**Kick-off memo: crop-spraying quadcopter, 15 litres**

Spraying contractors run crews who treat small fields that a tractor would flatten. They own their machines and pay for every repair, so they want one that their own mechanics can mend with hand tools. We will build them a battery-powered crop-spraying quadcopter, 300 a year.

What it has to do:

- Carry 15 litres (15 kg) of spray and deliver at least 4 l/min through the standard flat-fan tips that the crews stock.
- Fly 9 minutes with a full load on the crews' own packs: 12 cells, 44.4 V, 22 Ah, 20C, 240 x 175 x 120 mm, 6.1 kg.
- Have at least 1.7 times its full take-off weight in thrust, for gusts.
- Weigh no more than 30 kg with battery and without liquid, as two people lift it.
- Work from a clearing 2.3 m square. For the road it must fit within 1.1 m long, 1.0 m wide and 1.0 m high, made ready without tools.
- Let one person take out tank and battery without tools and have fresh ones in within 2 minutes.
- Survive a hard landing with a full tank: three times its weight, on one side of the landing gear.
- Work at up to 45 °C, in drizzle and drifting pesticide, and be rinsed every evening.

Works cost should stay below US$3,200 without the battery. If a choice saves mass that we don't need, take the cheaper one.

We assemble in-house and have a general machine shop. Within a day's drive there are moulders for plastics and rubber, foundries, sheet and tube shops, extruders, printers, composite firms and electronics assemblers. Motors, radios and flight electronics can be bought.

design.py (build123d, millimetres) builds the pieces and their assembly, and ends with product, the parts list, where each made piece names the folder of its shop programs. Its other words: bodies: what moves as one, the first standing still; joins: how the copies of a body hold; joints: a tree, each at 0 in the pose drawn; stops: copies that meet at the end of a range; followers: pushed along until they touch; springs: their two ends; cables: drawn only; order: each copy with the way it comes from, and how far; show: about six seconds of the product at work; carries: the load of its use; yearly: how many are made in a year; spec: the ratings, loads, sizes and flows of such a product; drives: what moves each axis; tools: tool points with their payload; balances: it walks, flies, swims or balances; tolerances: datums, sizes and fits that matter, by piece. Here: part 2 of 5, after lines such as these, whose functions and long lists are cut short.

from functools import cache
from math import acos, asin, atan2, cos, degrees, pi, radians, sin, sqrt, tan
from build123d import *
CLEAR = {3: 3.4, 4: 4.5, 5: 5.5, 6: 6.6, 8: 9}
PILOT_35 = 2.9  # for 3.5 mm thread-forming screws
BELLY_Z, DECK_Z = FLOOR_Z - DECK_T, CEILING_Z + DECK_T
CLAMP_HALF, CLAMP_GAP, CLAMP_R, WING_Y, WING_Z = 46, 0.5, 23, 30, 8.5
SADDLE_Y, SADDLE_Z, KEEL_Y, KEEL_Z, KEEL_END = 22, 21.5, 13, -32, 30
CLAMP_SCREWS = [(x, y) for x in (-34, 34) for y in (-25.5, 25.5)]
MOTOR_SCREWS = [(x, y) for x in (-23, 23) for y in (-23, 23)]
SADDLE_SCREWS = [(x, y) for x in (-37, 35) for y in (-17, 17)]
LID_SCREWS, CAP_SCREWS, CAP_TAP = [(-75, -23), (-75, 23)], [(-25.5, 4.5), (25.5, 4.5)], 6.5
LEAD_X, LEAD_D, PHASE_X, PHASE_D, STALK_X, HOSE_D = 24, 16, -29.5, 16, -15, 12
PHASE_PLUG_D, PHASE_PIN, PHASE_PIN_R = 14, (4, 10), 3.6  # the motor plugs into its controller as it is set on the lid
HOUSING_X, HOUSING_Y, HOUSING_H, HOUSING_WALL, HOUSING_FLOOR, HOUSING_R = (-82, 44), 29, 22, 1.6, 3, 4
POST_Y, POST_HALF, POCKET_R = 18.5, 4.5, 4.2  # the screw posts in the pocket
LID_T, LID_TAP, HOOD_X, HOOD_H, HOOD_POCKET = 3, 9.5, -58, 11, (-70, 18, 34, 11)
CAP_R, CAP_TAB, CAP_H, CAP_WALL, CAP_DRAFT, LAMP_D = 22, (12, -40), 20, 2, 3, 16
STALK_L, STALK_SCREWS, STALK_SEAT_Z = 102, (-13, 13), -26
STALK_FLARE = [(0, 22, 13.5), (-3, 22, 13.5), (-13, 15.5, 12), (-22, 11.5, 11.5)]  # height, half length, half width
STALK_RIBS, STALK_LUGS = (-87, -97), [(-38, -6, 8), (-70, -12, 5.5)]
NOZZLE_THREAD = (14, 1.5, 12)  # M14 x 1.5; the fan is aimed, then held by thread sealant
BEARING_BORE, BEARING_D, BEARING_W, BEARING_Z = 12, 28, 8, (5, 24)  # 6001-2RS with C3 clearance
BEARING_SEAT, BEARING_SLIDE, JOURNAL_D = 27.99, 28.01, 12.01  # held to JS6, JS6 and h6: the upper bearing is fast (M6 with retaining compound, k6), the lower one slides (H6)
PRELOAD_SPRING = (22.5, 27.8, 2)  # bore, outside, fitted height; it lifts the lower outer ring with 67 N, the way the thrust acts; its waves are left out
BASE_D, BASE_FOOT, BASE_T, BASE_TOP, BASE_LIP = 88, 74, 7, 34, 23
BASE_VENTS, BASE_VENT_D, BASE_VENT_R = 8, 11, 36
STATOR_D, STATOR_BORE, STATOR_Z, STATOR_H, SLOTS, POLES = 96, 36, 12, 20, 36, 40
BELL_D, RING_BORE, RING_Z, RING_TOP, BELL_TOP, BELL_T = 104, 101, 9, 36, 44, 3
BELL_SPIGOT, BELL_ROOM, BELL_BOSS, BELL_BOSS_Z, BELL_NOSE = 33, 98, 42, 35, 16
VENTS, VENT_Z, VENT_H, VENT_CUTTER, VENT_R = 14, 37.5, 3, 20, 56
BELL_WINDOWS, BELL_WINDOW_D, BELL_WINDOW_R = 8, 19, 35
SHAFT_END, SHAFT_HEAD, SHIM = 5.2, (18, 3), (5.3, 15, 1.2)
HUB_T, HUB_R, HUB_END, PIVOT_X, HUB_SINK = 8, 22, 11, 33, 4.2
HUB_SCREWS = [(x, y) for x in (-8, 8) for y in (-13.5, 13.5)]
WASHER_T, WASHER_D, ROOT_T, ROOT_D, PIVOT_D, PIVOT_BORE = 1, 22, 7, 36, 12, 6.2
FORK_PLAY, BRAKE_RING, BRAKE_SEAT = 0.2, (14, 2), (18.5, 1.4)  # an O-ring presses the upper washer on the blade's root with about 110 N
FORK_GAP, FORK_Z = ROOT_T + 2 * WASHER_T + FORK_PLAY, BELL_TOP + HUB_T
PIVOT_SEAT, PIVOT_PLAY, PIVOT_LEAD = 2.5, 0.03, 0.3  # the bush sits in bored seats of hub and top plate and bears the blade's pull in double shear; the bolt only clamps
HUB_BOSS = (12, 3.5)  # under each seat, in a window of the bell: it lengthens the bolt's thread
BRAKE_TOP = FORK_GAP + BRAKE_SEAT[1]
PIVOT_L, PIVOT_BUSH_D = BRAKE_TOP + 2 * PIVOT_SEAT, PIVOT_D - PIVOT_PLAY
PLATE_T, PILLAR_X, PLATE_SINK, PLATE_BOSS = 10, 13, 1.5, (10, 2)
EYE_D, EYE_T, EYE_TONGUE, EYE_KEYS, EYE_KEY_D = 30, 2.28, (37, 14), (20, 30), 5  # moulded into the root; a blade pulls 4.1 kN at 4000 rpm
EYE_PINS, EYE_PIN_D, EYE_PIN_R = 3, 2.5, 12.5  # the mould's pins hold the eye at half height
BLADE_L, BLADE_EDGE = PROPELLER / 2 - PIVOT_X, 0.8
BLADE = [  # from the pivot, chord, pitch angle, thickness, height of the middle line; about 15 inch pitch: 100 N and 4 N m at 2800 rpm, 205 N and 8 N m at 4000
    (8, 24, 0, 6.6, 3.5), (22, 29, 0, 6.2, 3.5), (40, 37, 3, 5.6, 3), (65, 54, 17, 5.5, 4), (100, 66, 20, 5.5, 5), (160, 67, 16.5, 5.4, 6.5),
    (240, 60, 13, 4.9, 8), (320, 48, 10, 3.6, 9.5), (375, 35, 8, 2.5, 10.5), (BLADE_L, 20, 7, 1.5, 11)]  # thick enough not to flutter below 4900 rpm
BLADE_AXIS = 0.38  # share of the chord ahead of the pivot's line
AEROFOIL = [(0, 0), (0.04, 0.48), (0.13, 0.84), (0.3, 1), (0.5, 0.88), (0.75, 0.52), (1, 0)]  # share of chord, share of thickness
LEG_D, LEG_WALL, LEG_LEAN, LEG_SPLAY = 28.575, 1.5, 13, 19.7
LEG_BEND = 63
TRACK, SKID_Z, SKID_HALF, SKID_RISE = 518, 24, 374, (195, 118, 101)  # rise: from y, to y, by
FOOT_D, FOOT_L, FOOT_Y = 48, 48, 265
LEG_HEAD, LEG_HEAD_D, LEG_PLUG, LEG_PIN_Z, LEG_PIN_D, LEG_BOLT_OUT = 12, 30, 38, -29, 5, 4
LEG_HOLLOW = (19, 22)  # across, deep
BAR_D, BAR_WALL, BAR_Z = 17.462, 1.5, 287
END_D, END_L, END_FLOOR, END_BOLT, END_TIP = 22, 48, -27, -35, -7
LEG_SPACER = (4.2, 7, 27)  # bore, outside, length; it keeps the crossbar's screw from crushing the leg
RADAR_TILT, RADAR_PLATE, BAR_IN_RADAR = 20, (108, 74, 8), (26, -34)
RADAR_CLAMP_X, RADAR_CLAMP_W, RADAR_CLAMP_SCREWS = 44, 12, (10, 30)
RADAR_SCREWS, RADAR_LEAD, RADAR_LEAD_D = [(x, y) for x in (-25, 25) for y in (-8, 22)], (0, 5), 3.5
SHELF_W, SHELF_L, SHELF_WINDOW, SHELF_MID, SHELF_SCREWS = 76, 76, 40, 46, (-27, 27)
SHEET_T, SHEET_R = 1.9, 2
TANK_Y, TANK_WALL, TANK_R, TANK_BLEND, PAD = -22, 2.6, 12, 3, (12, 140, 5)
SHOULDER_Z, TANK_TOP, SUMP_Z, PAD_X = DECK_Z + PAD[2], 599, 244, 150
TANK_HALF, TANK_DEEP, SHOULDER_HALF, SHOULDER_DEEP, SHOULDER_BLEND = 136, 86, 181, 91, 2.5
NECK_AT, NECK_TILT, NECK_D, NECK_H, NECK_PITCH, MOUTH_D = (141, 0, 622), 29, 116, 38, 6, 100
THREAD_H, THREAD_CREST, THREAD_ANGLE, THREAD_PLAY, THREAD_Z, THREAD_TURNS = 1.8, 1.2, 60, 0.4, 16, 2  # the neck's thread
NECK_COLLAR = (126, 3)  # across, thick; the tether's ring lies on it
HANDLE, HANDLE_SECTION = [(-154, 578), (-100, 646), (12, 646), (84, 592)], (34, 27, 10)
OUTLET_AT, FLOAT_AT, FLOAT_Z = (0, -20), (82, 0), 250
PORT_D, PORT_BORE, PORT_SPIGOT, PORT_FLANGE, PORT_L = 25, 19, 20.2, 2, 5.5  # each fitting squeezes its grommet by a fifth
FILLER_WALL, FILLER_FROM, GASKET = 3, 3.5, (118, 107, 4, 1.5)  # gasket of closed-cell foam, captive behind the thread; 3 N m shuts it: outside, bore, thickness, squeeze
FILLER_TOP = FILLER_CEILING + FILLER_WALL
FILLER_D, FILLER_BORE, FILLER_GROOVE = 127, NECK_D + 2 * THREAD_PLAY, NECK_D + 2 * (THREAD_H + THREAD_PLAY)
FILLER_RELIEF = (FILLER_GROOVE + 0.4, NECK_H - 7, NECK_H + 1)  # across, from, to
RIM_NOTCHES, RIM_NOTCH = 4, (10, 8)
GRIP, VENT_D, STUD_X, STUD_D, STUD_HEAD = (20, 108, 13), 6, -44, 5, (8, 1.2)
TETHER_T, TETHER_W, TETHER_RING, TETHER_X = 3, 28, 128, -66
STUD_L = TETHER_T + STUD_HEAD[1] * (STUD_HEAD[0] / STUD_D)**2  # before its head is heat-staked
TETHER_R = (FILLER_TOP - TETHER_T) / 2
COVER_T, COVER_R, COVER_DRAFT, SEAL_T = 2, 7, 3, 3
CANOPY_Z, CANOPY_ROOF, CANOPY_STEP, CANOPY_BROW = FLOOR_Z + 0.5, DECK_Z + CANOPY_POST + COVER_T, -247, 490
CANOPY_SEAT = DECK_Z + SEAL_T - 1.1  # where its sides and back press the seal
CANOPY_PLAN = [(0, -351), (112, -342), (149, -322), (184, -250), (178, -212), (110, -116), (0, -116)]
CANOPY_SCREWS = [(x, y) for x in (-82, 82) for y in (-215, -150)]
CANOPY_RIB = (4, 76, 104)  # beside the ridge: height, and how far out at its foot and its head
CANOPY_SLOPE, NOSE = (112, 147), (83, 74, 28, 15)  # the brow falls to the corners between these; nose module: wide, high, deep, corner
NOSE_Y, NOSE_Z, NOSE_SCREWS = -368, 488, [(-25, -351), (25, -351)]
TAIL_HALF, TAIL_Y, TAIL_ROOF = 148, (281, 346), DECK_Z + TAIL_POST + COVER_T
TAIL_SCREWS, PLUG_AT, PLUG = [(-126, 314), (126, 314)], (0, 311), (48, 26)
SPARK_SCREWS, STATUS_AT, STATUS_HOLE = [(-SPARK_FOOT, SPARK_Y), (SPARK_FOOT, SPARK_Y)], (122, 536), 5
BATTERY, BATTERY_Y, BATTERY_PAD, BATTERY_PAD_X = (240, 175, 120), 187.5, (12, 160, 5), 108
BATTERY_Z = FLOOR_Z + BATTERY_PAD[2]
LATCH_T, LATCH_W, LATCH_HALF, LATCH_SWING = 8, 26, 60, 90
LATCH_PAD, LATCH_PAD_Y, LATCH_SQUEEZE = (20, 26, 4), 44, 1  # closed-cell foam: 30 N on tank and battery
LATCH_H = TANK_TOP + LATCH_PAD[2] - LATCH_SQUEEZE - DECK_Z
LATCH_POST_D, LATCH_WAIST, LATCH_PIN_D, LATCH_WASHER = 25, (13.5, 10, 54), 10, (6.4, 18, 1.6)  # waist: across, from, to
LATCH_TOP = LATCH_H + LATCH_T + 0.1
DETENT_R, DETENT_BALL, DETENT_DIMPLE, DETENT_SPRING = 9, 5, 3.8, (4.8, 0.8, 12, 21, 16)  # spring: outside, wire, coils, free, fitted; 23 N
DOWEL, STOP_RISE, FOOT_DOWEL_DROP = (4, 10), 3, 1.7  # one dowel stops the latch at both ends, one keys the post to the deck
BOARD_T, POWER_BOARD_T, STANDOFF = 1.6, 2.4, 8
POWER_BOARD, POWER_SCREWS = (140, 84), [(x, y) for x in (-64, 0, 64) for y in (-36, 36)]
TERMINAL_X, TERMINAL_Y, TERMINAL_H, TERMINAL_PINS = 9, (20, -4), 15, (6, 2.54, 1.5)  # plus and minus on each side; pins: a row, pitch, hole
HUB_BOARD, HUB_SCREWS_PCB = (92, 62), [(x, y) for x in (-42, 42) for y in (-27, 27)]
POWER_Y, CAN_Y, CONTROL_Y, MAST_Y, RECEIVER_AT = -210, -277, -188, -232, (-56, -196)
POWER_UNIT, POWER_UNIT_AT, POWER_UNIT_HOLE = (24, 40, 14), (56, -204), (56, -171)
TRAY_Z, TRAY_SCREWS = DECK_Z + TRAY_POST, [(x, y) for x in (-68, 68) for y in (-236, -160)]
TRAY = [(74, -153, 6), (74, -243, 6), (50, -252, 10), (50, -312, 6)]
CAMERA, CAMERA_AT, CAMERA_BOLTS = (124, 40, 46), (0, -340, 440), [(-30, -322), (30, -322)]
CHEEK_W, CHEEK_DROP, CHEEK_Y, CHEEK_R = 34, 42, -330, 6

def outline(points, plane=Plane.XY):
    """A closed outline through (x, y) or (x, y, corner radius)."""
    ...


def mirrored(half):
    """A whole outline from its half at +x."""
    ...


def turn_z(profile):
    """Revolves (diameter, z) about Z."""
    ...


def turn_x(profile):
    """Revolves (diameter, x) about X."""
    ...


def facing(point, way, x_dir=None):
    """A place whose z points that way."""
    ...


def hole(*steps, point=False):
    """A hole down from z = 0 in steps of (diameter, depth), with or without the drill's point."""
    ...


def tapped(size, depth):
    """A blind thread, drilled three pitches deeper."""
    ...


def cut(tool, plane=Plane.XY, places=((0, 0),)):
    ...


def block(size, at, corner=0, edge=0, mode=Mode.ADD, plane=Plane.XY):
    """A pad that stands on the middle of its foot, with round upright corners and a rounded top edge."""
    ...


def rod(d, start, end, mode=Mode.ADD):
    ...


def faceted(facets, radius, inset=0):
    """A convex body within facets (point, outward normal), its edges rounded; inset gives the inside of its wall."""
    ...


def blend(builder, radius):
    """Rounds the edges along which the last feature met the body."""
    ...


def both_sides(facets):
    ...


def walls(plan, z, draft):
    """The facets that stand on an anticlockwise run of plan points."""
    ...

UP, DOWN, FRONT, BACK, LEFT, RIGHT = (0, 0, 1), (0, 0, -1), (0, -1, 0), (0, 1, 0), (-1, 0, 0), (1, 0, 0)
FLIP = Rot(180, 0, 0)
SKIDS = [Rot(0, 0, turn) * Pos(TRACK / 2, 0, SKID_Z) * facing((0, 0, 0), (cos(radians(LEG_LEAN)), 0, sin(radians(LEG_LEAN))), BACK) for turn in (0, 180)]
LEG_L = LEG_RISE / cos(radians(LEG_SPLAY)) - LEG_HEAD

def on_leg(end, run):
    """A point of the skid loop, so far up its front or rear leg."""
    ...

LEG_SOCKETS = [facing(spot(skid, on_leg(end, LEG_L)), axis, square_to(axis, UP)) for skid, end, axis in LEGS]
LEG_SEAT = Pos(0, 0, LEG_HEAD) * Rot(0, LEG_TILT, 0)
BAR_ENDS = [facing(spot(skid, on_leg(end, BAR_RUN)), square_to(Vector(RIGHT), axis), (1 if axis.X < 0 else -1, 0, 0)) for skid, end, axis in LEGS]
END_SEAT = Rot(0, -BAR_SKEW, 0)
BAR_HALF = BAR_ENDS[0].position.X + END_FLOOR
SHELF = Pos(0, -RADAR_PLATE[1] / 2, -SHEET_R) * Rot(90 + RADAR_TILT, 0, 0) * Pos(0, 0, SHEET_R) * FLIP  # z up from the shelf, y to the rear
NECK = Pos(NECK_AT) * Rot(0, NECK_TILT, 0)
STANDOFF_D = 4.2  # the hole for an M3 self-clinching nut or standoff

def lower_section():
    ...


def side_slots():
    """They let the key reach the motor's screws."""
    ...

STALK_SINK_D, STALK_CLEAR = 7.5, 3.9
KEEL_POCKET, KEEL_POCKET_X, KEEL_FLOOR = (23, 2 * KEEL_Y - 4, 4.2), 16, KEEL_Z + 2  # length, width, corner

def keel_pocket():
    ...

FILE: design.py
def make_lower_clamp():
    with BuildPart() as clamp:
        extrude(Plane.YZ * lower_section(), CLAMP_HALF, both=True)
        extrude(side_slots(), KEEL_Z, mode=Mode.SUBTRACT)
        block((CLAMP_HALF, WING_Y, -CLAMP_R - KEEL_Z), (KEEL_END + CLAMP_HALF / 2, 0, KEEL_Z), mode=Mode.SUBTRACT)
        extrude(keel_pocket(), KEEL_FLOOR, mode=Mode.SUBTRACT)
        cut(hole((CLEAR[4], WING_Z)), Plane.XY, CLAMP_SCREWS)
        cut(hole((HOSE_D, -KEEL_Z)), Plane.XY, [(STALK_X, 0)])
        cut(hole((STALK_SINK_D, -STALK_SEAT_Z), (STALK_CLEAR, -KEEL_Z)), Plane.XY, [(STALK_X + x, 0) for x in STALK_SCREWS])
    return clamp.part


def housing_plan(x1=HOUSING_X[1]):
    return outline([(x, y, HOUSING_R) for x, y in ((HOUSING_X[0], -HOUSING_Y), (x1, -HOUSING_Y), (x1, HOUSING_Y), (HOUSING_X[0], HOUSING_Y))])


def housing_pocket():
    x0, x1, y = HOUSING_X[0] + HOUSING_WALL, HOUSING_X[1] - HOUSING_WALL, HOUSING_Y - HOUSING_WALL
    side = [(x0, POST_Y, POCKET_R), (LID_SCREWS[0][0] + POST_HALF, POST_Y, 4), (LID_SCREWS[0][0] + POST_HALF, y, POCKET_R)]
    for x in sorted({x for x, _ in MOTOR_SCREWS}):
        side += [(x - POST_HALF, y, POCKET_R), (x - POST_HALF, POST_Y, 4), (x + POST_HALF, POST_Y, 4), (x + POST_HALF, y, POCKET_R)]
    side.append((x1, y, POCKET_R))
    return outline(side + [(x, -y, r) for x, y, r in reversed(side)])


SINK_D = 9  # ISO 10642 M4


def make_controller_housing():
    with BuildPart() as housing:
        extrude(housing_plan(), HOUSING_H)
        extrude(Pos(0, 0, HOUSING_FLOOR) * housing_pocket(), HOUSING_H, mode=Mode.SUBTRACT)
        cut(hole((CLEAR[4], HOUSING_H)), Plane.XY.offset(HOUSING_H), MOTOR_SCREWS + LID_SCREWS)
        cut(hole((LEAD_D, HOUSING_FLOOR)), Plane.XY.offset(HOUSING_FLOOR), [(LEAD_X, 0)])
        cut(hole((CLEAR[4], HOUSING_FLOOR)), Plane.XY.offset(HOUSING_FLOOR), SADDLE_SCREWS)
        with Locations(*[(x, y, HOUSING_FLOOR) for x, y in SADDLE_SCREWS]):
            Cone(0, SINK_D / 2, SINK_D / 2, align=(Align.CENTER, Align.CENTER, Align.MAX), mode=Mode.SUBTRACT)
    return housing.part


PILOT_D, PILOT_BORE, PILOT_H = BEARING_D - 0.08, 22, BEARING_Z[0] - PRELOAD_SPRING[2]  # centres the motor and seats its wave spring


def hood_pocket():
    x, length, width, _ = HOOD_POCKET
    return Pos(x, 0) * outline(mirrored([(length / 2, -width / 2, POCKET_R), (length / 2, width / 2, POCKET_R)]))


def make_housing_lid():
    with BuildPart() as lid:
        extrude(housing_plan(), LID_T)
        extrude(housing_plan(HOOD_X), LID_T + HOOD_H)
        rod(PILOT_D, (0, 0, 0), (0, 0, LID_T + PILOT_H))
        cut(hole((PILOT_BORE, PILOT_H + 1)), Plane.XY.offset(LID_T + PILOT_H))
        extrude(hood_pocket(), HOOD_POCKET[3], mode=Mode.SUBTRACT)
        cut(hole((CLEAR[4], LID_T)), Plane.XY.offset(LID_T), MOTOR_SCREWS)
        cut(hole((PHASE_D, LID_T)), Plane.XY.offset(LID_T), [(PHASE_X, 0)])
        cut(tapped(4, LID_TAP), FLIP, LID_SCREWS)
    return lid.part


def cap_outline(inset=0):
    half, foot = CAP_TAB
    with BuildSketch() as cap:
        Circle(CAP_R - inset)
        add(outline(mirrored([(half - inset, foot + inset, 7 - inset), (half - inset, 0)])))
        fillet(cap.vertices().filter_by(lambda v: abs(abs(v.X) - half + inset) < 1e-6 and v.Y > -CAP_R), 6 + inset)
    return cap.sketch


def cap_room():
    with BuildPart() as room:
        extrude(cap_outline(CAP_WALL), CAP_H - CAP_WALL, taper=CAP_DRAFT)
        fillet(room.edges().group_by(Axis.Z)[-1], 2.5)
    return room.part


def make_end_cap():
    with BuildPart() as cap:
        extrude(cap_outline(), CAP_H, taper=CAP_DRAFT)
        fillet(cap.edges().group_by(Axis.Z)[-1], 4.5)
        extrude(Pos(0, CAP_SCREWS[0][1]) * outline(mirrored([(WING_Y, -5, 4), (WING_Y, 5, 4)])), 2.5, taper=CAP_DRAFT)
        add(cap_room(), mode=Mode.SUBTRACT)
        cut(hole((LAMP_D, CAP_H)), Plane.XY.offset(CAP_H))
        cut(hole((CLEAR[3], 2.5)), Plane.XY.offset(2.5), CAP_SCREWS)
    return cap.part


STALK_WALL, STALK_BORE = 3, [(16, -22), (12.5, -80), (12, -STALK_L)]


def stalk_outside():
    with BuildPart() as stalk:
        loft([Pos(0, 0, z) * Face(Wire(Edge.make_ellipse(a, b))) for z, a, b in STALK_FLARE], ruled=True)
        ribs = [p for z in STALK_RIBS for p in ((20, z + 1.6), (31, z + 0.9), (31, z - 0.9), (20, z - 1.6))]
        turn_z([(0, STALK_FLARE[-1][0]), (23, STALK_FLARE[-1][0]), (22, -46), (20.6, -48), *ribs, (20, -STALK_L), (0, -STALK_L)])
        for z, x, radius in STALK_LUGS:
            extrude(Plane.XZ * Pos(x, z) * Face(Wire(Edge.make_circle(radius))), 2, both=True, taper=3)
    return stalk.part


def stalk_core():
    """What the slide forms, from above: the bore, the flare's hollow and the screws' pilots."""
    with BuildPart() as core:
        loft([Pos(0, 0, z) * Face(Wire(Edge.make_ellipse(min(a - STALK_WALL - 0.5, 19), b - STALK_WALL - 0.5))) for z, a, b in STALK_FLARE], ruled=True)
        turn_z([(0, STALK_BORE[0][1]), *STALK_BORE, (0, -STALK_L)])
        for side in (-1, 1):
            with BuildPart(mode=Mode.SUBTRACT):
                extrude(outline([(side * 9.4, -3.2, 3), (side * 25, -3.2), (side * 25, 3.2), (side * 9.4, 3.2, 3)]), -22, taper=-1)
        add([Pos(x, 0) * hole((PILOT_35, 8)) for x in STALK_SCREWS])
    return core.part


def make_nozzle_stalk():
    d, pitch, depth = NOZZLE_THREAD
    with BuildPart() as stalk:
        add(stalk_outside())
        add(stalk_core(), mode=Mode.SUBTRACT)
        cut(hole((d, depth), (d - pitch, 22)), Pos(0, 0, -STALK_L) * FLIP)
    return stalk.part


# ================================================================ motor
BASE_OUTSIDE = [(STATOR_BORE - 1, BASE_TOP), (STATOR_BORE - 0.05, BASE_TOP - 0.5), (STATOR_BORE - 0.05, STATOR_Z), (STATOR_BORE + 6, STATOR_Z), (STATOR_BORE + 6, BASE_T),
                (BASE_D - 1, BASE_T), (BASE_D, BASE_T - 0.5), (BASE_D, BASE_T - 2), (BASE_FOOT, 0)]
BASE_INSIDE = [(BEARING_D + 1, 0), (BEARING_SLIDE, 0.5), (BEARING_SLIDE, BEARING_Z[1] - 1.5), (BEARING_SEAT, BEARING_Z[1] - 1), (BEARING_SEAT, BEARING_Z[1] + BEARING_W), (BASE_LIP, BEARING_Z[1] + BEARING_W), (BASE_LIP, BASE_TOP)]
BASE_WINDOW_D, BASE_WINDOWS = PHASE_PLUG_D, [(PHASE_X, 0), (-PHASE_X, 0), (0, PHASE_X), (0, -PHASE_X)]
BASE_VENT_AT = [tuple(place.position)[:2] for place in PolarLocations(BASE_VENT_R, BASE_VENTS, 180 / BASE_VENTS)]


def make_stator_base():
    with BuildPart() as base:
        turn_z(BASE_OUTSIDE + BASE_INSIDE)
        cut(hole((4, BASE_T)), Plane.XY.offset(BASE_T), MOTOR_SCREWS)
        cut(hole((BASE_WINDOW_D, BASE_T)), Plane.XY.offset(BASE_T), BASE_WINDOWS)
        cut(hole((BASE_VENT_D, BASE_T)), Plane.XY.offset(BASE_T), BASE_VENT_AT)
    return base.part


BEARING_GAP = BEARING_Z[1] - BEARING_Z[0] - BEARING_W
SHAFT_SPACER = (BEARING_BORE + 0.1, 15.875, BEARING_GAP)  # it takes the end screw's pull past the balls


def make_shaft_spacer():
    return make_ring(*SHAFT_SPACER)


NOSE_FACE = BEARING_Z[1] + BEARING_W
SHAFT_PROFILE = [(BEARING_BORE - 1, SHAFT_END), (JOURNAL_D, SHAFT_END + 0.5), (JOURNAL_D, NOSE_FACE + 0.5), (BEARING_BORE + 0.04, NOSE_FACE + 1), (BEARING_BORE + 0.04, BELL_TOP),
                 (SHAFT_HEAD[0] - 0.05, BELL_TOP), (SHAFT_HEAD[0] - 0.05, BELL_TOP + SHAFT_HEAD[1] - 0.5), (SHAFT_HEAD[0] - 1, BELL_TOP + SHAFT_HEAD[1])]
SHAFT_TAP = 11


def make_motor_shaft():
    with BuildPart() as shaft:
        turn_z([(0, SHAFT_END), *SHAFT_PROFILE, (0, BELL_TOP + SHAFT_HEAD[1])])
        cut(tapped(5, SHAFT_TAP), Pos(0, 0, SHAFT_END) * FLIP)
    return shaft.part


BELL_PROFILE = [(BELL_NOSE, NOSE_FACE), (BELL_NOSE, BELL_SPIGOT), (RING_BORE - 0.7, BELL_SPIGOT), (RING_BORE - 0.06, BELL_SPIGOT + 0.3), (RING_BORE - 0.06, RING_TOP), (BELL_D, RING_TOP),
                (BELL_D, BELL_TOP - 1), (BELL_D - 2, BELL_TOP)]


def make_motor_bell():
    with BuildPart() as bell:
        turn_z([(BEARING_BORE, NOSE_FACE), *BELL_PROFILE, (BEARING_BORE + 0.6, BELL_TOP), (BEARING_BORE, BELL_TOP - 0.3)])
        room = [(BELL_NOSE, 0), (BELL_ROOM, 0), (BELL_ROOM, BELL_TOP - BELL_T), (BELL_BOSS, BELL_TOP - BELL_T), (BELL_BOSS, BELL_BOSS_Z), (BELL_NOSE, BELL_BOSS_Z)]
        revolve(outline([(d / 2, z) for d, z in room], Plane.XZ), Axis.Z, mode=Mode.SUBTRACT)
        with BuildSketch(Plane.XY.offset(VENT_Z)):
            with PolarLocations(VENT_R, VENTS):
                Circle(VENT_CUTTER / 2)
        extrude(amount=VENT_H, mode=Mode.SUBTRACT)
        with BuildSketch(Plane.XY.offset(BELL_TOP)):
            with PolarLocations(BELL_WINDOW_R, BELL_WINDOWS):
                Circle(BELL_WINDOW_D / 2)
        extrude(amount=-BELL_T, mode=Mode.SUBTRACT)
        cut(hole((4, BELL_TOP - BELL_BOSS_Z)), Plane.XY.offset(BELL_TOP), HUB_SCREWS)
    return bell.part


def make_stator():
    with BuildPart() as stator:
        with BuildSketch(Plane.XY.offset(STATOR_Z)):
            Circle(STATOR_D / 2)
            with PolarLocations(STATOR_D / 2, SLOTS, 180 / SLOTS):
                Rectangle(26, 2, mode=Mode.SUBTRACT)
            with PolarLocations(26.5, 6, 30):
                Circle(5.5, mode=Mode.SUBTRACT)
            Circle(STATOR_BORE / 2, mode=Mode.SUBTRACT)
        extrude(amount=STATOR_H)
        with Locations((0, 0, STATOR_Z + STATOR_H / 2)), PolarLocations(41.5, SLOTS):
            Box(9, 4.2, STATOR_H + 6)  # windings
    return stator.part


def make_magnet_ring():
    with BuildPart() as ring:
        turn_z([(RING_BORE, RING_Z), (BELL_D, RING_Z), (BELL_D, RING_TOP), (RING_BORE, RING_TOP)])
        with Locations((0, 0, STATOR_Z + STATOR_H / 2)), PolarLocations(STATOR_D / 2 + 1.7, POLES):
            Box(2.6, 6.2, STATOR_H)
    return ring.part


PHASE_PINS, PHASE_SOCKET_Z = [tuple(place.position)[:2] for place in PolarLocations(PHASE_PIN_R, 3)], HOUSING_H - HOUSING_FLOOR - 1.5


def make_speed_controller():
    with BuildPart() as controller:
        block((84, 35, 12), (-36, 0, 0), 4, 1.5)
        for y in (-8, 8):
            rod(12.5, (HOOD_POCKET[0], y, 10), (HOOD_POCKET[0], y, 28))  # capacitors
        rod(PHASE_PLUG_D + 2, (PHASE_X, 0, 10), (PHASE_X, 0, PHASE_SOCKET_Z))
        cut(hole((PHASE_PIN[0] + 0.1, PHASE_PIN[1] + 1)), Pos(PHASE_X, 0, PHASE_SOCKET_Z), PHASE_PINS)
    return controller.part


def make_phase_plug():
    face = PHASE_SOCKET_Z + HOUSING_FLOOR - HOUSING_H - LID_T + 0.3
    with BuildPart() as plug:
        turn_z([(0, face), (PHASE_PLUG_D - 1.2, face), (PHASE_PLUG_D - 0.1, face + 1), (PHASE_PLUG_D - 0.1, BASE_T), (0, BASE_T)])
        for x, y in PHASE_PINS:
            rod(PHASE_PIN[0], (x, y, face), (x, y, face - PHASE_PIN[1]))
    return plug.part


# ================================================================ propeller
def hub_outline():
    with BuildSketch() as hub:
        lean = asin((HUB_R - HUB_END) / PIVOT_X)
        Circle(HUB_R)
        with Locations((-PIVOT_X, 0), (PIVOT_X, 0)):
            Circle(HUB_END)
        near, far = Vector(sin(lean), cos(lean)) * HUB_R, Vector(PIVOT_X, 0) + Vector(sin(lean), cos(lean)) * HUB_END
        add(outline(mirrored([(near.X, -near.Y), (far.X, -far.Y), (far.X, far.Y), (near.X, near.Y)])))
    return hub.sketch


PIVOT_HOLES, HUB_SINK_D, PLATE_SINK_D = [(-PIVOT_X, 0), (PIVOT_X, 0)], 8, 11


def pivot_seat():
    """The bore for one end of a blade bush, down from z = 0, with its lead-in."""
    with BuildPart() as tool:
        turn_z([(0, 0), (PIVOT_D + 2 * PIVOT_LEAD, 0), (PIVOT_D, -PIVOT_LEAD), (PIVOT_D, -PIVOT_SEAT), (0, -PIVOT_SEAT)])
    return tool.part


def make_blade_hub():
    with BuildPart() as hub:
        extrude(hub_outline(), HUB_T)
        for x, y in PIVOT_HOLES:
            rod(HUB_BOSS[0], (x, y, 0), (x, y, -HUB_BOSS[1]))
        top = Plane.XY.offset(HUB_T)
        cut(hole((SHAFT_HEAD[0], HUB_T)), top)
        cut(hole((HUB_SINK_D, HUB_SINK), (CLEAR[4], HUB_T)), top, HUB_SCREWS)
        cut(pivot_seat(), top, PIVOT_HOLES)
        cut(hole((6, HUB_T + HUB_BOSS[1])), top, PIVOT_HOLES)
    return hub.part


def plate_outline():
    with BuildSketch() as plate:
        SlotCenterToCenter(2 * PIVOT_X, 2 * HUB_END)
    return plate.sketch


def plate_pockets():
    half, radius = (PIVOT_X - 14) / 2, HUB_END - 3
    return [Pos(end * (PIVOT_X - 1) / 2, 0) * outline(mirrored([(half, -radius, radius - 1), (half, radius, radius - 1)])) for end in (-1, 1)]


PLATE_POCKET, PLATE_CHAMFER = 6, 1


def make_top_plate():
    with BuildPart() as plate:
        extrude(Pos(0, 0, FORK_GAP) * plate_outline(), PLATE_T)
        chamfer(plate.edges().group_by(Axis.Z)[-1], PLATE_CHAMFER)
        block((2 * PILLAR_X, 2 * HUB_END, FORK_GAP), (0, 0, 0))
        rod(PLATE_BOSS[0], (0, 0, FORK_GAP), (0, 0, FORK_GAP + PLATE_T + PLATE_BOSS[1]))
        for pocket in plate_pockets():
            extrude(Pos(0, 0, FORK_GAP + PLATE_T) * pocket, -PLATE_POCKET, mode=Mode.SUBTRACT)
        cut(hole((PLATE_SINK_D, PLATE_SINK), (PIVOT_BORE, PLATE_T)), Plane.XY.offset(FORK_GAP + PLATE_T), PIVOT_HOLES)
        cut(hole(BRAKE_SEAT), Pos(0, 0, FORK_GAP) * FLIP, PIVOT_HOLES)
        cut(pivot_seat(), Pos(0, 0, BRAKE_TOP) * FLIP, PIVOT_HOLES)
    return plate.part


PIVOT_PROFILE = [(PIVOT_BUSH_D - 2 * PIVOT_LEAD, 0), (PIVOT_BUSH_D, PIVOT_LEAD), (PIVOT_BUSH_D, PIVOT_L - PIVOT_LEAD), (PIVOT_BUSH_D - 2 * PIVOT_LEAD, PIVOT_L)]


def make_blade_bush():
    with BuildPart() as bush:
        turn_z([(PIVOT_BORE, 0), *PIVOT_PROFILE, (PIVOT_BORE, PIVOT_L)])
    return bush.part


def chord_point(row, share, lift=0):
    x, chord, pitch, _, height = row
    y = (BLADE_AXIS - share) * chord * cos(radians(pitch))
    return Vector(x, y, height + y * tan(radians(pitch)) + lift)


def aerofoil(row):
    """Round on top and nearly flat below, once past the root."""
    top = 0.5 + 0.35 * min(row[2] / 6, 1)
    skins = [[chord_point(row, s, side * (BLADE_EDGE / 2 + t * (row[3] - BLADE_EDGE) * part)) for s, t in AEROFOIL] for side, part in ((1, top), (-1, 1 - top))]
    splines = [Edge.make_spline(skin, parameters=[s**0.6 for s, _ in AEROFOIL]) for skin in skins]
    return Face(Wire([splines[0], Edge.make_line(skins[0][-1], skins[1][-1]), splines[1], Edge.make_line(skins[1][0], skins[0][0])]))


EYE_Z, EYE_BORE = (ROOT_T - EYE_T) / 2, PIVOT_D + 0.25


def make_blade_eye():
    """It bears on the bush; the plastic closes behind it and runs through its tongue."""
    length, width = EYE_TONGUE
    with BuildPart() as eye:
        with BuildSketch(Plane.XY.offset(EYE_Z)) as plate:
            Circle(EYE_D / 2)
            with Locations((length / 2, 0)):
                SlotOverall(length, width)
            fillet(plate.vertices().filter_by(lambda v: abs(abs(v.Y) - width / 2) < 1e-6 and v.X < EYE_D / 2), 6)
            Circle(EYE_BORE / 2, mode=Mode.SUBTRACT)
            with Locations(*[(x, 0) for x in EYE_KEYS]):
                Circle(EYE_KEY_D / 2, mode=Mode.SUBTRACT)
        extrude(amount=EYE_T)
    return eye.part

@cache
def blade_outside():
    """It turns anticlockwise."""
    pins = [tuple(place.position)[:2] for place in PolarLocations(EYE_PIN_R, EYE_PINS, 180)]
    with BuildPart() as blade:
        loft([aerofoil(row) for row in BLADE])
        turn_z([(0, 0), (ROOT_D - 0.4, 0), (ROOT_D, ROOT_T / 2), (ROOT_D - 0.4, ROOT_T), (0, ROOT_T)])
        cut(hole((EYE_BORE, ROOT_T)), Plane.XY.offset(ROOT_T))
        for level in (EYE_Z, ROOT_T):
            cut(hole((EYE_PIN_D, EYE_Z)), Plane.XY.offset(level), pins)
    return blade.part


def make_left_blade():
    with BuildPart() as blade:
        add(blade_outside())
        add(make_blade_eye(), mode=Mode.SUBTRACT)
    return blade.part


def make_right_blade():
    with BuildPart() as blade:
        add(make_left_blade())
        mirror(about=Plane.XZ, mode=Mode.REPLACE)
    return blade.part


# ================================================================ landing gear
def skid_corners():
    y0, y1, rise = SKID_RISE
    front = [on_leg(-1, LEG_L), on_leg(-1, 0), Vector(-y0, 0), Vector(-y1, rise)]
    return front + [Vector(-p.X, p.Y) for p in reversed(front)]


def skid_holes():
    """(place whose z is the drill's way out, diameter, depth), in the loop's own frame."""
    own = SKIDS[0].inverse()
    pins = [(own * socket * facing((0, LEG_D / 2, LEG_PIN_Z), BACK), LEG_PIN_D, LEG_D) for socket in LEG_SOCKETS[:2]]
    sizes = ((CLEAR[4], LEG_D), (LEG_SPACER[1] + 0.4, 2 * LEG_WALL))
    return pins + [(own * end * END_SEAT * facing((LEG_D / 2, 0, 0), RIGHT), *size) for end in BAR_ENDS[:2] for size in sizes]


def make_skid_loop():
    corners = skid_corners()
    with BuildPart() as skid:
        with BuildLine() as path:
            FilletPolyline(*corners, radius=LEG_BEND)
        with BuildSketch(Plane(corners[0], z_dir=corners[1] - corners[0])):
            Circle(LEG_D / 2)
            Circle(LEG_D / 2 - LEG_WALL, mode=Mode.SUBTRACT)
        sweep(path=path.wire())
        for place, d, depth in skid_holes():
            cut(hole((d, depth + 2)), place * Pos(0, 0, 1))
    return skid.part


PLUG_D = LEG_D - 2 * LEG_WALL - 0.15
LEG_SOCKET_PROFILE = [(PLUG_D - 2, -LEG_PLUG), (PLUG_D, 1 - LEG_PLUG), (PLUG_D, 0), (LEG_HEAD_D, 0), (LEG_HEAD_D, LEG_HEAD + 7)]
LEG_TAP = 18


def make_leg_socket():
    with BuildPart() as socket:
        turn_z([(0, -LEG_PLUG), *LEG_SOCKET_PROFILE, (0, LEG_SOCKET_PROFILE[-1][1])])
        split(bisect_by=Plane(LEG_SEAT), keep=Keep.BOTTOM)
        cut(tapped(8, LEG_TAP), LEG_SEAT, [(LEG_BOLT_OUT, 0)])
        cut(hole(LEG_HOLLOW), Pos(0, 0, -LEG_PLUG) * FLIP)
        cut(hole((LEG_PIN_D, LEG_D)), Plane.XZ.offset(LEG_D / 2), [(0, LEG_PIN_Z)])
    return socket.part


FOOT_BORE = 28


def make_foot():
    with BuildPart() as foot:
        turn_z([(FOOT_BORE, -FOOT_L / 2), (FOOT_D, -FOOT_L / 2), (FOOT_D, FOOT_L / 2), (FOOT_BORE, FOOT_L / 2)])
        fillet(foot.edges().filter_by(GeomType.CIRCLE).group_by(SortBy.RADIUS)[-1], 4)
    return foot.part


BAR_BOLT_X = BAR_HALF + END_BOLT - END_FLOOR


def make_crossbar():
    with BuildPart() as bar:
        turn_x([(BAR_D - 2 * BAR_WALL, -BAR_HALF), (BAR_D, -BAR_HALF), (BAR_D, BAR_HALF), (BAR_D - 2 * BAR_WALL, BAR_HALF)])
        cut(hole((CLEAR[3], END_D)), Plane.XZ.offset(END_D / 2), [(-BAR_BOLT_X, 0), (BAR_BOLT_X, 0)])
    return bar.part


SADDLE_D = LEG_D + 0.4  # the leg lies on the floor of the saddle
END_BORE, END_PROFILE = 17.6, [(END_D - 1, -END_L), (END_D, 0.5 - END_L), (END_D, END_TIP)]


def make_crossbar_end():
    with BuildPart() as end:
        turn_x([(0, END_FLOOR), (END_BORE, END_FLOOR), (END_BORE, 0.3 - END_L), (END_BORE + 0.6, -END_L), *END_PROFILE, (0, END_TIP)])
        cut(hole((SADDLE_D, 2 * END_L)), END_SEAT * Pos((SADDLE_D - LEG_D) / 2, 0, END_L))
        cut(hole((4, 30)), END_SEAT * facing((0, 0, 0), RIGHT))
        cut(hole((CLEAR[3], END_D)), Plane.XZ.offset(END_D / 2), [(END_BOLT, 0)])
    return end.part


def radar_blank():
    """The plate of the radar bracket, and its shelf: both flat."""
    with BuildSketch() as plate:
        RectangleRounded(*RADAR_PLATE)
        for places, d in ((RADAR_SCREWS, CLEAR[3]), ([RADAR_LEAD], 12), ([(side * RADAR_CLAMP_X, y) for side in (-1, 1) for y in RADAR_CLAMP_SCREWS], 4), ([(-46, -24), (46, -24)], 4)):
            with Locations(*places):
                Circle(d / 2, mode=Mode.SUBTRACT)
    with BuildSketch() as shelf:
        add(outline(mirrored([(SHELF_W / 2, 0), (SHELF_W / 2, SHELF_L, 6)])))
        with Locations((0, SHELF_MID)):
            RectangleRounded(SHELF_WINDOW, SHELF_WINDOW, 5, mode=Mode.SUBTRACT)
        with Locations(*[(x, SHELF_MID) for x in SHELF_SCREWS]):
            Circle(CLEAR[3] / 2, mode=Mode.SUBTRACT)
    return plate.sketch, shelf.sketch


def make_radar_bracket():
    plate, shelf = radar_blank()
    edge = -RADAR_PLATE[1] / 2
    with BuildPart() as bracket:
        extrude(plate, SHEET_T)
        revolve(outline(mirrored([(SHELF_W / 2, 0), (SHELF_W / 2, SHEET_T)]), Plane.XZ.offset(-edge)), Axis((0, edge, -SHEET_R), RIGHT), 90 + RADAR_TILT)
        extrude(SHELF * shelf, -SHEET_T)
    return bracket.part


PINCH_Y, PINCH_HALF = -16, 7  # the clamp's screw, behind the bar


def make_radar_clamp():
    x, y = BAR_IN_RADAR
    with BuildPart() as clamp:
        with BuildSketch():
            add(outline([(4, 0), (4, -10, 3), (x - 13, y), (x + 12, y), (36, 0)]))
            with Locations((x, y)):
                Circle(BAR_D / 2 + 4.5)
                with Locations((0, PINCH_Y + 3)):
                    RectangleRounded(2 * PINCH_HALF, 16, 2)
                Circle(BAR_D / 2, mode=Mode.SUBTRACT)
                Rectangle(1.5, 30, align=(Align.CENTER, Align.MAX), mode=Mode.SUBTRACT)
            add(outline([(15, -5, 2), (18, -21, 2), (31, -21, 2), (25, -14, 2), (25, -5, 2)]), mode=Mode.SUBTRACT)
        extrude(amount=RADAR_CLAMP_W)
        chamfer(clamp.edges().filter_by(GeomType.CIRCLE).filter_by(lambda edge: abs(edge.radius - BAR_D / 2) < 1e-6), 0.4)
        cut(hole((PILOT_35, 12.5)), facing((0, 0, RADAR_CLAMP_W / 2), BACK, RIGHT), [(s, 0) for s in RADAR_CLAMP_SCREWS])
        cut(hole((CLEAR[3], 2 * PINCH_HALF)), facing((x + PINCH_HALF, y + PINCH_Y, RADAR_CLAMP_W / 2), RIGHT))
    return clamp.part


# ================================================================ tank
@cache
def tank_skin(inset=0):
    """Shoulder, two lobes with a channel between them, sump, neck and handle."""
    shoulder = both_sides([((0, 0, SHOULDER_Z), DOWN), ((0, 0, TANK_TOP), UP), ((SHOULDER_HALF, 0, 0), RIGHT), ((0, -SHOULDER_DEEP, 0), FRONT), ((0, SHOULDER_DEEP, 0), BACK),
                           ((148, 0, TANK_TOP), (0.6, 0, 0.8)), ((SHOULDER_HALF, -68, 0), (1, -1, 0)), ((SHOULDER_HALF, 68, 0), (1, 1, 0)), ((0, -76, TANK_TOP), (0, -0.6, 0.8))])
    lobe = [((36, 0, 0), LEFT), ((TANK_HALF, 0, 0), RIGHT), ((0, -TANK_DEEP, 0), FRONT), ((0, TANK_DEEP, 0), BACK), ((0, 0, 570), UP), ((TANK_HALF, 0, 266), (0.13, 0, -1)),
            ((TANK_HALF, 0, 284), (1, 0, -1)), ((TANK_HALF, 14 - TANK_DEEP, 0), (1, -1, 0)), ((TANK_HALF, TANK_DEEP - 14, 0), (1, 1, 0))]
    web = both_sides([((70, 0, 0), RIGHT), ((0, 17 - TANK_DEEP, 0), FRONT), ((0, TANK_DEEP - 10, 0), BACK), ((0, 0, 560), UP), ((0, 0, 264), DOWN)])
    sump = both_sides([((57, 0, 0), RIGHT), ((0, 4 - TANK_DEEP, 0), FRONT), ((0, 50, 0), BACK), ((0, 0, 312), UP), ((0, 0, SUMP_Z), DOWN)])
    width, height, corner = HANDLE_SECTION
    boss = [(0, FLOAT_Z + inset), (21 - inset, FLOAT_Z + inset, 6 - inset), (21 - inset, FLOAT_Z + 30), (0, FLOAT_Z + 30)]
    neck = [(0, -66), (NECK_D / 2 - inset, -66), (NECK_D / 2 - inset, NECK_H - inset, 1), (0, NECK_H - inset)]
    with BuildPart() as skin:
        add(faceted(web, TANK_R, inset))
        add([faceted(facets, TANK_R, inset) for facets in (lobe, [((-p[0], *p[1:]), (-n[0], *n[1:])) for p, n in lobe])])
        blend(skin, TANK_BLEND + inset)
        add(faceted(shoulder, TANK_R, inset))
        blend(skin, SHOULDER_BLEND + inset)
        add(faceted(sump, TANK_R, inset))
        blend(skin, TANK_BLEND + inset)
        revolve(Pos(FLOAT_AT) * outline(boss, Plane.XZ), Axis((*FLOAT_AT, 0), UP))
        blend(skin, inset)
        revolve(NECK * outline(neck, Plane.XZ), NECK.z_axis)
        blend(skin, TANK_BLEND + inset)
        with BuildLine(Plane.XZ) as path:
            FilletPolyline(*HANDLE, radius=30)
        with BuildSketch(Plane(path.wire() @ 0, BACK, path.wire() % 0)):
            RectangleRounded(width - 2 * inset, height - 2 * inset, corner - inset)
        sweep(path=path.wire())
        blend(skin, TANK_BLEND + inset)
    return skin.part


def thread_turns(turns, play=0):
    """Single turns of the neck's thread; with play, of the cap's groove."""
    crest, foot, half = NECK_D / 2 + THREAD_H + play, NECK_D / 2 - 0.3, (THREAD_CREST + play) / 2
    flare = (crest - foot) * tan(radians(THREAD_ANGLE / 2))
    section = outline([(foot, -half - flare), (crest, -half), (crest, half), (foot, half + flare)], Plane.XZ)
    turn = Solid.sweep(section, Wire([Edge.make_helix(NECK_PITCH, NECK_PITCH, NECK_D / 2)]), is_frenet=True)
    return [Pos(0, 0, THREAD_Z + n * NECK_PITCH) * turn for n in turns]


def tank_outside():
    with BuildPart() as outside:
        add(tank_skin())
        (across, thick), foot = NECK_COLLAR, NECK_D / 2 - 1
        revolve(NECK * outline([(foot, 0), (across / 2, 0, 1), (across / 2, -thick, 1.5), (foot, -thick - 0.3)], Plane.XZ), NECK.z_axis)
        for turn in thread_turns(range(THREAD_TURNS)):
            add(NECK * turn)
    return outside.part


def make_tank():
    with BuildPart() as tank:
        add(tank_outside())
        add(tank_skin(TANK_WALL), mode=Mode.SUBTRACT)
        cut(hole((MOUTH_D, TANK_WALL + 1)), NECK * Pos(0, 0, NECK_H))
        cut(hole((PORT_D, TANK_WALL + 1)), Pos(*OUTLET_AT, SUMP_Z) * FLIP)
        cut(hole((PORT_D, TANK_WALL + 1)), Pos(*FLOAT_AT, FLOAT_Z) * FLIP)
    return tank.part


def rim_notches():
    (wide, high), reach = RIM_NOTCH, FILLER_D / 2 + 1
    notch = outline(mirrored([(wide / 2 + 0.8, FILLER_FROM), (wide / 2, FILLER_FROM + high, 1.5)]), Plane.YZ.offset(reach))
    return [Rot(0, 0, 360 * n / RIM_NOTCHES) * Solid.extrude(notch, (-8, 0, 0)) for n in range(RIM_NOTCHES)]


def filler_side(inset):
    """The cap's outside as moulded, or with inset its inside."""
    width, length, height = GRIP
    top, foot = FILLER_TOP - inset, FILLER_D
    with BuildPart() as cap:
        if inset:
            turn_z([(0, FILLER_FROM), (FILLER_BORE - 0.2, FILLER_FROM), (FILLER_BORE - 0.9, top), (0, top)])
        else:
            revolve(outline([(0, FILLER_FROM), (foot / 2, FILLER_FROM), (foot / 2 - 0.4, top, 3), (0, top)], Plane.XZ), Axis.Z)
        facets = both_sides([((width / 2, 0, FILLER_TOP), (1, 0, 0.1)), ((0, 0, FILLER_TOP + height), UP), ((0, 0, FILLER_TOP - 16), DOWN),
                             *(((0, end * 26, FILLER_TOP + height), (0, end * height, length / 2 - 26)) for end in (-1, 1)), *(((0, end * length / 2, FILLER_TOP), (0, end, 0.1)) for end in (-1, 1))])
        add(faceted(facets, 4.5, inset))
        if not inset:
            rod(STUD_D, (STUD_X, 0, FILLER_TOP), (STUD_X, 0, FILLER_TOP + STUD_L))
    return cap.part


def filler_blank():
    with BuildPart() as cap:
        add(filler_side(0))
        add(filler_side(FILLER_WALL), mode=Mode.SUBTRACT)
        add(rim_notches(), mode=Mode.SUBTRACT)
        relief_d, relief_from, relief_to = FILLER_RELIEF
        cut(hole((relief_d, relief_to - relief_from), (FILLER_BORE, relief_to)), Plane.XY.offset(relief_to))
        for turn in thread_turns(range(-3, THREAD_TURNS + 1), THREAD_PLAY):
            add(turn, mode=Mode.SUBTRACT)
        cut(hole((VENT_D, FILLER_WALL + 1)), Plane.XY.offset(FILLER_TOP + GRIP[2]))
    return cap.part


def make_filler_cap():
    (head, high), seat = STUD_HEAD, FILLER_TOP + TETHER_T
    with BuildPart() as cap:
        add(filler_blank())
        rod(head, (STUD_X, 0, seat), (STUD_X, 0, seat + STUD_L), Mode.SUBTRACT)
        rod(head, (STUD_X, 0, seat), (STUD_X, 0, seat + high))
    return cap.part


def make_ring(bore, outside, thickness):
    with BuildPart() as ring:
        turn_z([(bore, 0), (outside, 0), (outside, thickness), (bore, thickness)])
    return ring.part


def make_cap_gasket():
    return make_ring(GASKET[1], GASKET[0], GASKET[2])


def tether_ring():
    with BuildSketch() as ring:
        Circle(TETHER_RING / 2)
        Rectangle(-TETHER_X, TETHER_W, align=(Align.MAX, Align.CENTER))
        Circle(NECK_D / 2 + THREAD_H - 0.5, mode=Mode.SUBTRACT)
    return ring.sketch


def tether_eye(length):
    with BuildSketch() as eye:
        add(outline([(0, -TETHER_W / 2), (length + 10, -TETHER_W / 2, 10), (length + 10, TETHER_W / 2, 10), (0, TETHER_W / 2)]))
        with Locations((length, 0)):
            Circle(STUD_D / 2 - 0.25, mode=Mode.SUBTRACT)
    return eye.sketch


def make_cap_tether():
    with BuildPart() as tether:
        extrude(tether_ring(), TETHER_T)
        revolve(outline(mirrored([(TETHER_W / 2, 0), (TETHER_W / 2, TETHER_T)]), Plane.YZ.offset(TETHER_X)), Axis((TETHER_X, 0, TETHER_T + TETHER_R), BACK), 180)
        extrude(Pos(TETHER_X, 0, FILLER_TOP) * tether_eye(STUD_X - TETHER_X), TETHER_T)
    return tether.part


def make_tank_pad():
    with BuildPart() as pad:
        block(PAD, (0, 0, 0), 3)
    return pad.part


def make_battery_pad():
    with BuildPart() as pad:
        block(BATTERY_PAD, (0, 0, 0), 3)
    return pad.part


LATCH_POST_PROFILE = [(LATCH_PIN_D - 0.7, LATCH_TOP), (LATCH_PIN_D - 0.1, LATCH_TOP - 0.3), (LATCH_PIN_D - 0.1, LATCH_H), (LATCH_POST_D - 0.6, LATCH_H),
                      (LATCH_POST_D, LATCH_H - 0.3), (LATCH_POST_D, 0.3), (LATCH_POST_D - 0.6, 0)]
BALL_Z = (DETENT_DIMPLE - DETENT_BALL * sqrt(2)) / 2  # from the latch's underside, as it sits in a dimple
SPRING_BORE = DETENT_SPRING[0] - 2 * DETENT_SPRING[1]
DETENT_DEPTH = DETENT_SPRING[4] + sqrt(DETENT_BALL**2 - SPRING_BORE**2) / 2 - BALL_Z
DETENT_HOLE, DOWEL_HOLE = DETENT_BALL + 0.1, DOWEL[0] - 0.02


def make_latch_post():
    waist, low, high = LATCH_WAIST
    with BuildPart() as post:
        turn_z([(0, LATCH_TOP), *LATCH_POST_PROFILE, (0, 0)])
        turn = outline([(waist / 2, low), (LATCH_POST_D, low), (LATCH_POST_D, high), (waist / 2, high)], Plane.XZ)
        revolve(turn, Axis.Z, mode=Mode.SUBTRACT)
        cut(tapped(6, 12), Plane.XY.offset(LATCH_TOP))
        cut(tapped(4, 12), FLIP)
        cut(hole((DETENT_HOLE, DETENT_DEPTH), point=True), Plane.XY.offset(LATCH_H), [(DETENT_R, 0)])
        cut(hole((DOWEL_HOLE, DOWEL[1] - STOP_RISE + 2), point=True), Plane.XY.offset(LATCH_H), [(-DETENT_R, 0)])
        cut(hole((DOWEL_HOLE, LATCH_WAIST[1])), FLIP, [(DETENT_R, 0)])
    return post.part


LATCH_FOOT, LATCH_POCKET, STOP_GROOVE = TANK_TOP - BATTERY_Z - BATTERY[2], (18, 40, 5), (DOWEL[0] + 0.3, STOP_RISE + 0.5)
LATCH_FOOT_Y, DIMPLES = LATCH_PAD_Y - LATCH_PAD[1] / 2 - 2, [(DETENT_R, 0), (0, -DETENT_R)]


def latch_outline():
    return outline(mirrored([(LATCH_W / 2, -LATCH_HALF, 8), (LATCH_W / 2, LATCH_HALF, 8)]))


def latch_pockets():
    wide, long, _ = LATCH_POCKET
    return [Pos(0, end * (LATCH_HALF - 4 - long / 2)) * outline(mirrored([(wide / 2, -long / 2, 5), (wide / 2, long / 2, 5)])) for end in (-1, 1)]


def stop_groove():
    """The dowel meets its ends with the latch shut and open."""
    play = degrees((STOP_GROOVE[0] - DOWEL[0]) / 2 / DETENT_R)
    with BuildSketch() as groove:
        with BuildLine() as arc:
            CenterArc((0, 0), DETENT_R, 180 - LATCH_SWING + play, LATCH_SWING - 2 * play)
        SlotArc(arc.wire(), STOP_GROOVE[0])
    return groove.sketch


def make_bay_latch():
    """A turn button over tank and battery. Their rounded edges lead its pads on; a ball holds it shut and open."""
    with BuildPart() as latch:
        extrude(Pos(0, 0, -LATCH_FOOT) * latch_outline(), LATCH_T + LATCH_FOOT)
        block((2 * LATCH_W, 2 * LATCH_HALF, LATCH_FOOT), (0, LATCH_FOOT_Y - LATCH_HALF, -LATCH_FOOT), mode=Mode.SUBTRACT)
        for pocket in latch_pockets():
            extrude(Pos(0, 0, LATCH_T) * pocket, -LATCH_POCKET[2], mode=Mode.SUBTRACT)
        cut(hole((LATCH_PIN_D, LATCH_T)), Plane.XY.offset(LATCH_T))
        extrude(stop_groove(), STOP_GROOVE[1], dir=UP, mode=Mode.SUBTRACT)
        with Locations(*DIMPLES):
            Cone(DETENT_DIMPLE / 2, 0, DETENT_DIMPLE / 2, align=(Align.CENTER, Align.CENTER, Align.MIN), mode=Mode.SUBTRACT)
    return latch.part


def make_latch_pad():
    with BuildPart() as pad:
        block(LATCH_PAD, (0, 0, 0), 5)
    return pad.part


def make_detent_spring():
    return make_ring(SPRING_BORE, DETENT_SPRING[0], DETENT_SPRING[4])


# ================================================================ covers
def canopy_skin(inset=0):
    """A faceted hood, with a ridge that ends in the brow over the nose module."""
    foot = ((0, 0, CANOPY_Z - 30), DOWN)
    hood = both_sides([*walls(CANOPY_PLAN, CANOPY_Z, COVER_DRAFT), foot, ((0, 0, CANOPY_ROOF), UP), ((0, -345, 540), (0.05, -0.51, 0.86)), ((96, 0, CANOPY_ROOF), (0.39, 0, 0.92)),
                       ((146, -319, 536), (0.4, -0.42, 0.81))])
    ridge = both_sides([*walls([(0, -359), (59, -359), (92, -150)], CANOPY_Z, COVER_DRAFT), foot, ((0, -354, 579), (0, -0.5, 0.87)), ((0, -175, 637), (0, -0.07, 1)),
                        ((45, -200, 636), (0.87, -0.03, 0.5)), ((0, -168, 637), (0, 0.8, 0.6)), ((0, -124, CANOPY_ROOF), (0, 1, 0.05)), ((38, -354, 579), (0.6, -0.36, 0.72))])
    rise, near, far = CANOPY_RIB
    rib = both_sides([((0, 0, DECK_Z - 10), DOWN), ((far, 0, 0), RIGHT), ((0, -345, 540 + rise), (0.05, -0.51, 0.86)), ((0, -343, 540), (0.08, -1, 0.12)), ((0, -256, CANOPY_ROOF - 5), (0, 0.1, 1)), ((0, -230, 0), BACK),
                      ((near, -343, 541), (0.62, -0.38 - 0.62 * (far - near) / 90, 0.68))])
    with BuildPart() as skin:
        add(faceted(hood, COVER_R, inset))
        add(faceted(rib, COVER_R, inset))
        add(faceted(ridge, COVER_R, inset))
    return skin.part


def canopy_front_cut():
    """Seen from the front: the notch for the nose module, and the raised brow."""
    half, top = NOSE[0] / 2 + 0.75, NOSE_Z + NOSE[1] + 0.75
    return mirrored([(CANOPY_SLOPE[1] + 10, CANOPY_Z - 4.8), (CANOPY_SLOPE[0], CANOPY_BROW, 40), (half, CANOPY_BROW, 3), (half, top, NOSE[3] + 0.75)])


def make_canopy():
    with BuildPart() as canopy:
        add(canopy_skin())
        add(canopy_skin(COVER_T), mode=Mode.SUBTRACT)
        split(bisect_by=Plane.XY.offset(CANOPY_Z))
        block((500, 200, 100), (0, CANOPY_STEP + 100, CANOPY_SEAT - 100), mode=Mode.SUBTRACT)
        extrude(outline(canopy_front_cut(), Plane.XZ.offset(300)), 100, mode=Mode.SUBTRACT)
        cut(hole((CLEAR[3], COVER_T + 2)), Plane.XY.offset(CANOPY_ROOF + 1), CANOPY_SCREWS)
    return canopy.part


def tail_skin(inset=0):
    y0, y1 = TAIL_Y
    plan = [(0, y0), (TAIL_HALF, y0), (TAIL_HALF, y1), (0, y1)]
    return faceted(both_sides([*walls(plan, DECK_Z, COVER_DRAFT), ((0, 0, DECK_Z - 30), DOWN), ((0, 0, TAIL_ROOF), UP), ((0, y1, TAIL_ROOF - 16), (0, 0.75, 0.66))]), COVER_R, inset)


STATUS = Pos(STATUS_AT[0], TAIL_Y[0], DECK_Z) * Rot(90 - COVER_DRAFT, 0, 0) * Pos(0, STATUS_AT[1] - DECK_Z, 0)
PLUG_WINDOW = (PLUG[0] + 2, PLUG[1] + 2, 6)


def make_tail_cover():
    with BuildPart() as cover:
        add(tail_skin())
        add(tail_skin(COVER_T), mode=Mode.SUBTRACT)
        split(bisect_by=Plane.XY.offset(DECK_Z + 0.5))
        block((*PLUG_WINDOW[:2], 6), (*PLUG_AT, TAIL_ROOF - 4), PLUG_WINDOW[2], mode=Mode.SUBTRACT)
        cut(hole((CLEAR[3], COVER_T + 2)), Plane.XY.offset(TAIL_ROOF + 1), TAIL_SCREWS)
        cut(hole((STATUS_HOLE, COVER_T + 2)), STATUS * Pos(0, 0, 1))
    return cover.part


SOCKET_SEAL, SOCKET_SEAL_SQUEEZE = (PLUG[0] + 10, PLUG[1] + 10, 10), 1


def make_socket_seal():
    """Round the battery's socket, under the tail cover's roof."""
    with BuildPart() as seal:
        block((*SOCKET_SEAL[:2], SEAL_T), (0, 0, 0), SOCKET_SEAL[2])
        block((*PLUG, SEAL_T), (0, 0, 0), 5, mode=Mode.SUBTRACT)
    return seal.part


def make_canopy_seal():
    """Under the canopy's sides and back, on the top deck."""
    outer = [(180, -236), (178, -212, 9), (110, -116.5, 9)]
    inner = [(107, -122, 4), (172, -213.5, 4), (174, -236)]
    with BuildPart() as seal:
        extrude(outline([*outer, *((-p[0], *p[1:]) for p in reversed(outer)), *((-p[0], *p[1:]) for p in reversed(inner)), *inner]), SEAL_T)
    return seal.part


NOSE_SEAL_T = 20


def make_nose_seal():
    """A splash strip behind the canopy's raised brow, which it only touches: the bay is open aft, and its boards are varnished. The left one is the right one turned over."""
    with BuildPart() as seal:
        extrude(outline([(44, -344), (110.5, -338.7, 12), (146, -319.5, 12), (160, -291), (153, -287.5), (140, -313.5, 6), (108, -330.7, 6), (44, -336)]), NOSE_SEAL_T / 2, both=True)
    return seal.part


TRAY_STANDOFFS = [(x, CAN_Y + y) for x, y in HUB_SCREWS_PCB]
TRAY_WINDOWS = [(-30, -230), (30, -230)]


def make_electronics_tray():
    with BuildPart() as tray:
        with BuildSketch():
            add(outline(mirrored(TRAY)))
            for places, d in ((TRAY_SCREWS, CLEAR[3]), (TRAY_STANDOFFS, STANDOFF_D), ([(0, MAST_Y)], CLEAR[4]), ([POWER_UNIT_HOLE], 14)):
                with Locations(*places):
                    Circle(d / 2, mode=Mode.SUBTRACT)
            with Locations(*TRAY_WINDOWS):
                RectangleRounded(36, 18, 6, mode=Mode.SUBTRACT)
            with Locations((0, CAN_Y)):
                RectangleRounded(68, 46, 8, mode=Mode.SUBTRACT)
        extrude(amount=SHEET_T)
    return tray.part


WEB_HALF = CAMERA[0] / 2 - SHEET_R
CHEEK_PIVOT = (CAMERA_AT[1] - CHEEK_Y, BELLY_Z - CAMERA_AT[2])  # ahead of the middle, below the deck


def make_camera_bracket():
    half = CAMERA[0] / 2
    with BuildPart() as bracket:
        section = [(half, -CHEEK_DROP), (half + SHEET_T, -CHEEK_DROP), (half + SHEET_T, 0, SHEET_R + SHEET_T)]
        extrude(outline([*mirrored(section), (-half, -SHEET_T, SHEET_R), (half, -SHEET_T, SHEET_R)], Plane.XZ), CHEEK_W / 2, both=True)
        fillet(bracket.edges().filter_by(Axis.X).group_by(Axis.Z)[0], CHEEK_R)
        cut(hole((CLEAR[4], SHEET_T)), Plane.XY, [(x, y - CHEEK_Y) for x, y in CAMERA_BOLTS])
        cut(hole((CLEAR[4], 3 * half)), Plane.YZ.offset(1.5 * half), [(CHEEK_PIVOT[0], -CHEEK_PIVOT[1])])
    return bracket.part


def bare_board(size, screws, thickness=BOARD_T):
    with BuildPart() as board:
        block((*size, thickness), (0, 0, 0), 3)
        cut(hole((3.2, thickness)), Plane.XY.offset(thickness), screws)
    return board.part


def make_distribution_board():
    count, pitch, d = TERMINAL_PINS
    with BuildPart() as board:
        add(bare_board(POWER_BOARD, POWER_SCREWS, POWER_BOARD_T))
        with Locations(*[(side * TERMINAL_X, y) for side in (1, -1) for y in TERMINAL_Y]), GridLocations(pitch, pitch, count, count):
            Hole(d / 2)
    return board.part


def make_can_hub():
    return bare_board(HUB_BOARD, HUB_SCREWS_PCB)


# ================================================================ standard parts
CAP_HEAD = {3: (5.5, 3, 2.5), 4: (7, 4, 3), 5: (8.5, 5, 4), 6: (10, 6, 5), 8: (13, 8, 6)}  # across, high, key
BUTTON_HEAD = {3: (5.7, 1.65, 2), 4: (7.6, 2.2, 2.5), 5: (9.5, 2.75, 3), 6: (10.5, 3.3, 4)}
LOCK_NUT = {3: (5.5, 2.4, 4), 4: (7, 3.2, 5), 6: (10, 5.2, 7)}  # flats, thread, height


def hexagon(flats, z=0):
    with BuildSketch(Plane.XY.offset(z)) as sketch:
        RegularPolygon(flats / 2, 6, major_radius=False)
    return sketch.sketch


def socket_screw(d, length, head, key):
    with BuildPart() as screw:
        turn_z([(0, -length), (0.8 * d, -length), (d, 0.1 * d - length), *head, (0, head[-1][1])])
        extrude(hexagon(key, head[-1][1]), -0.45 * d, mode=Mode.SUBTRACT)
    return screw.part
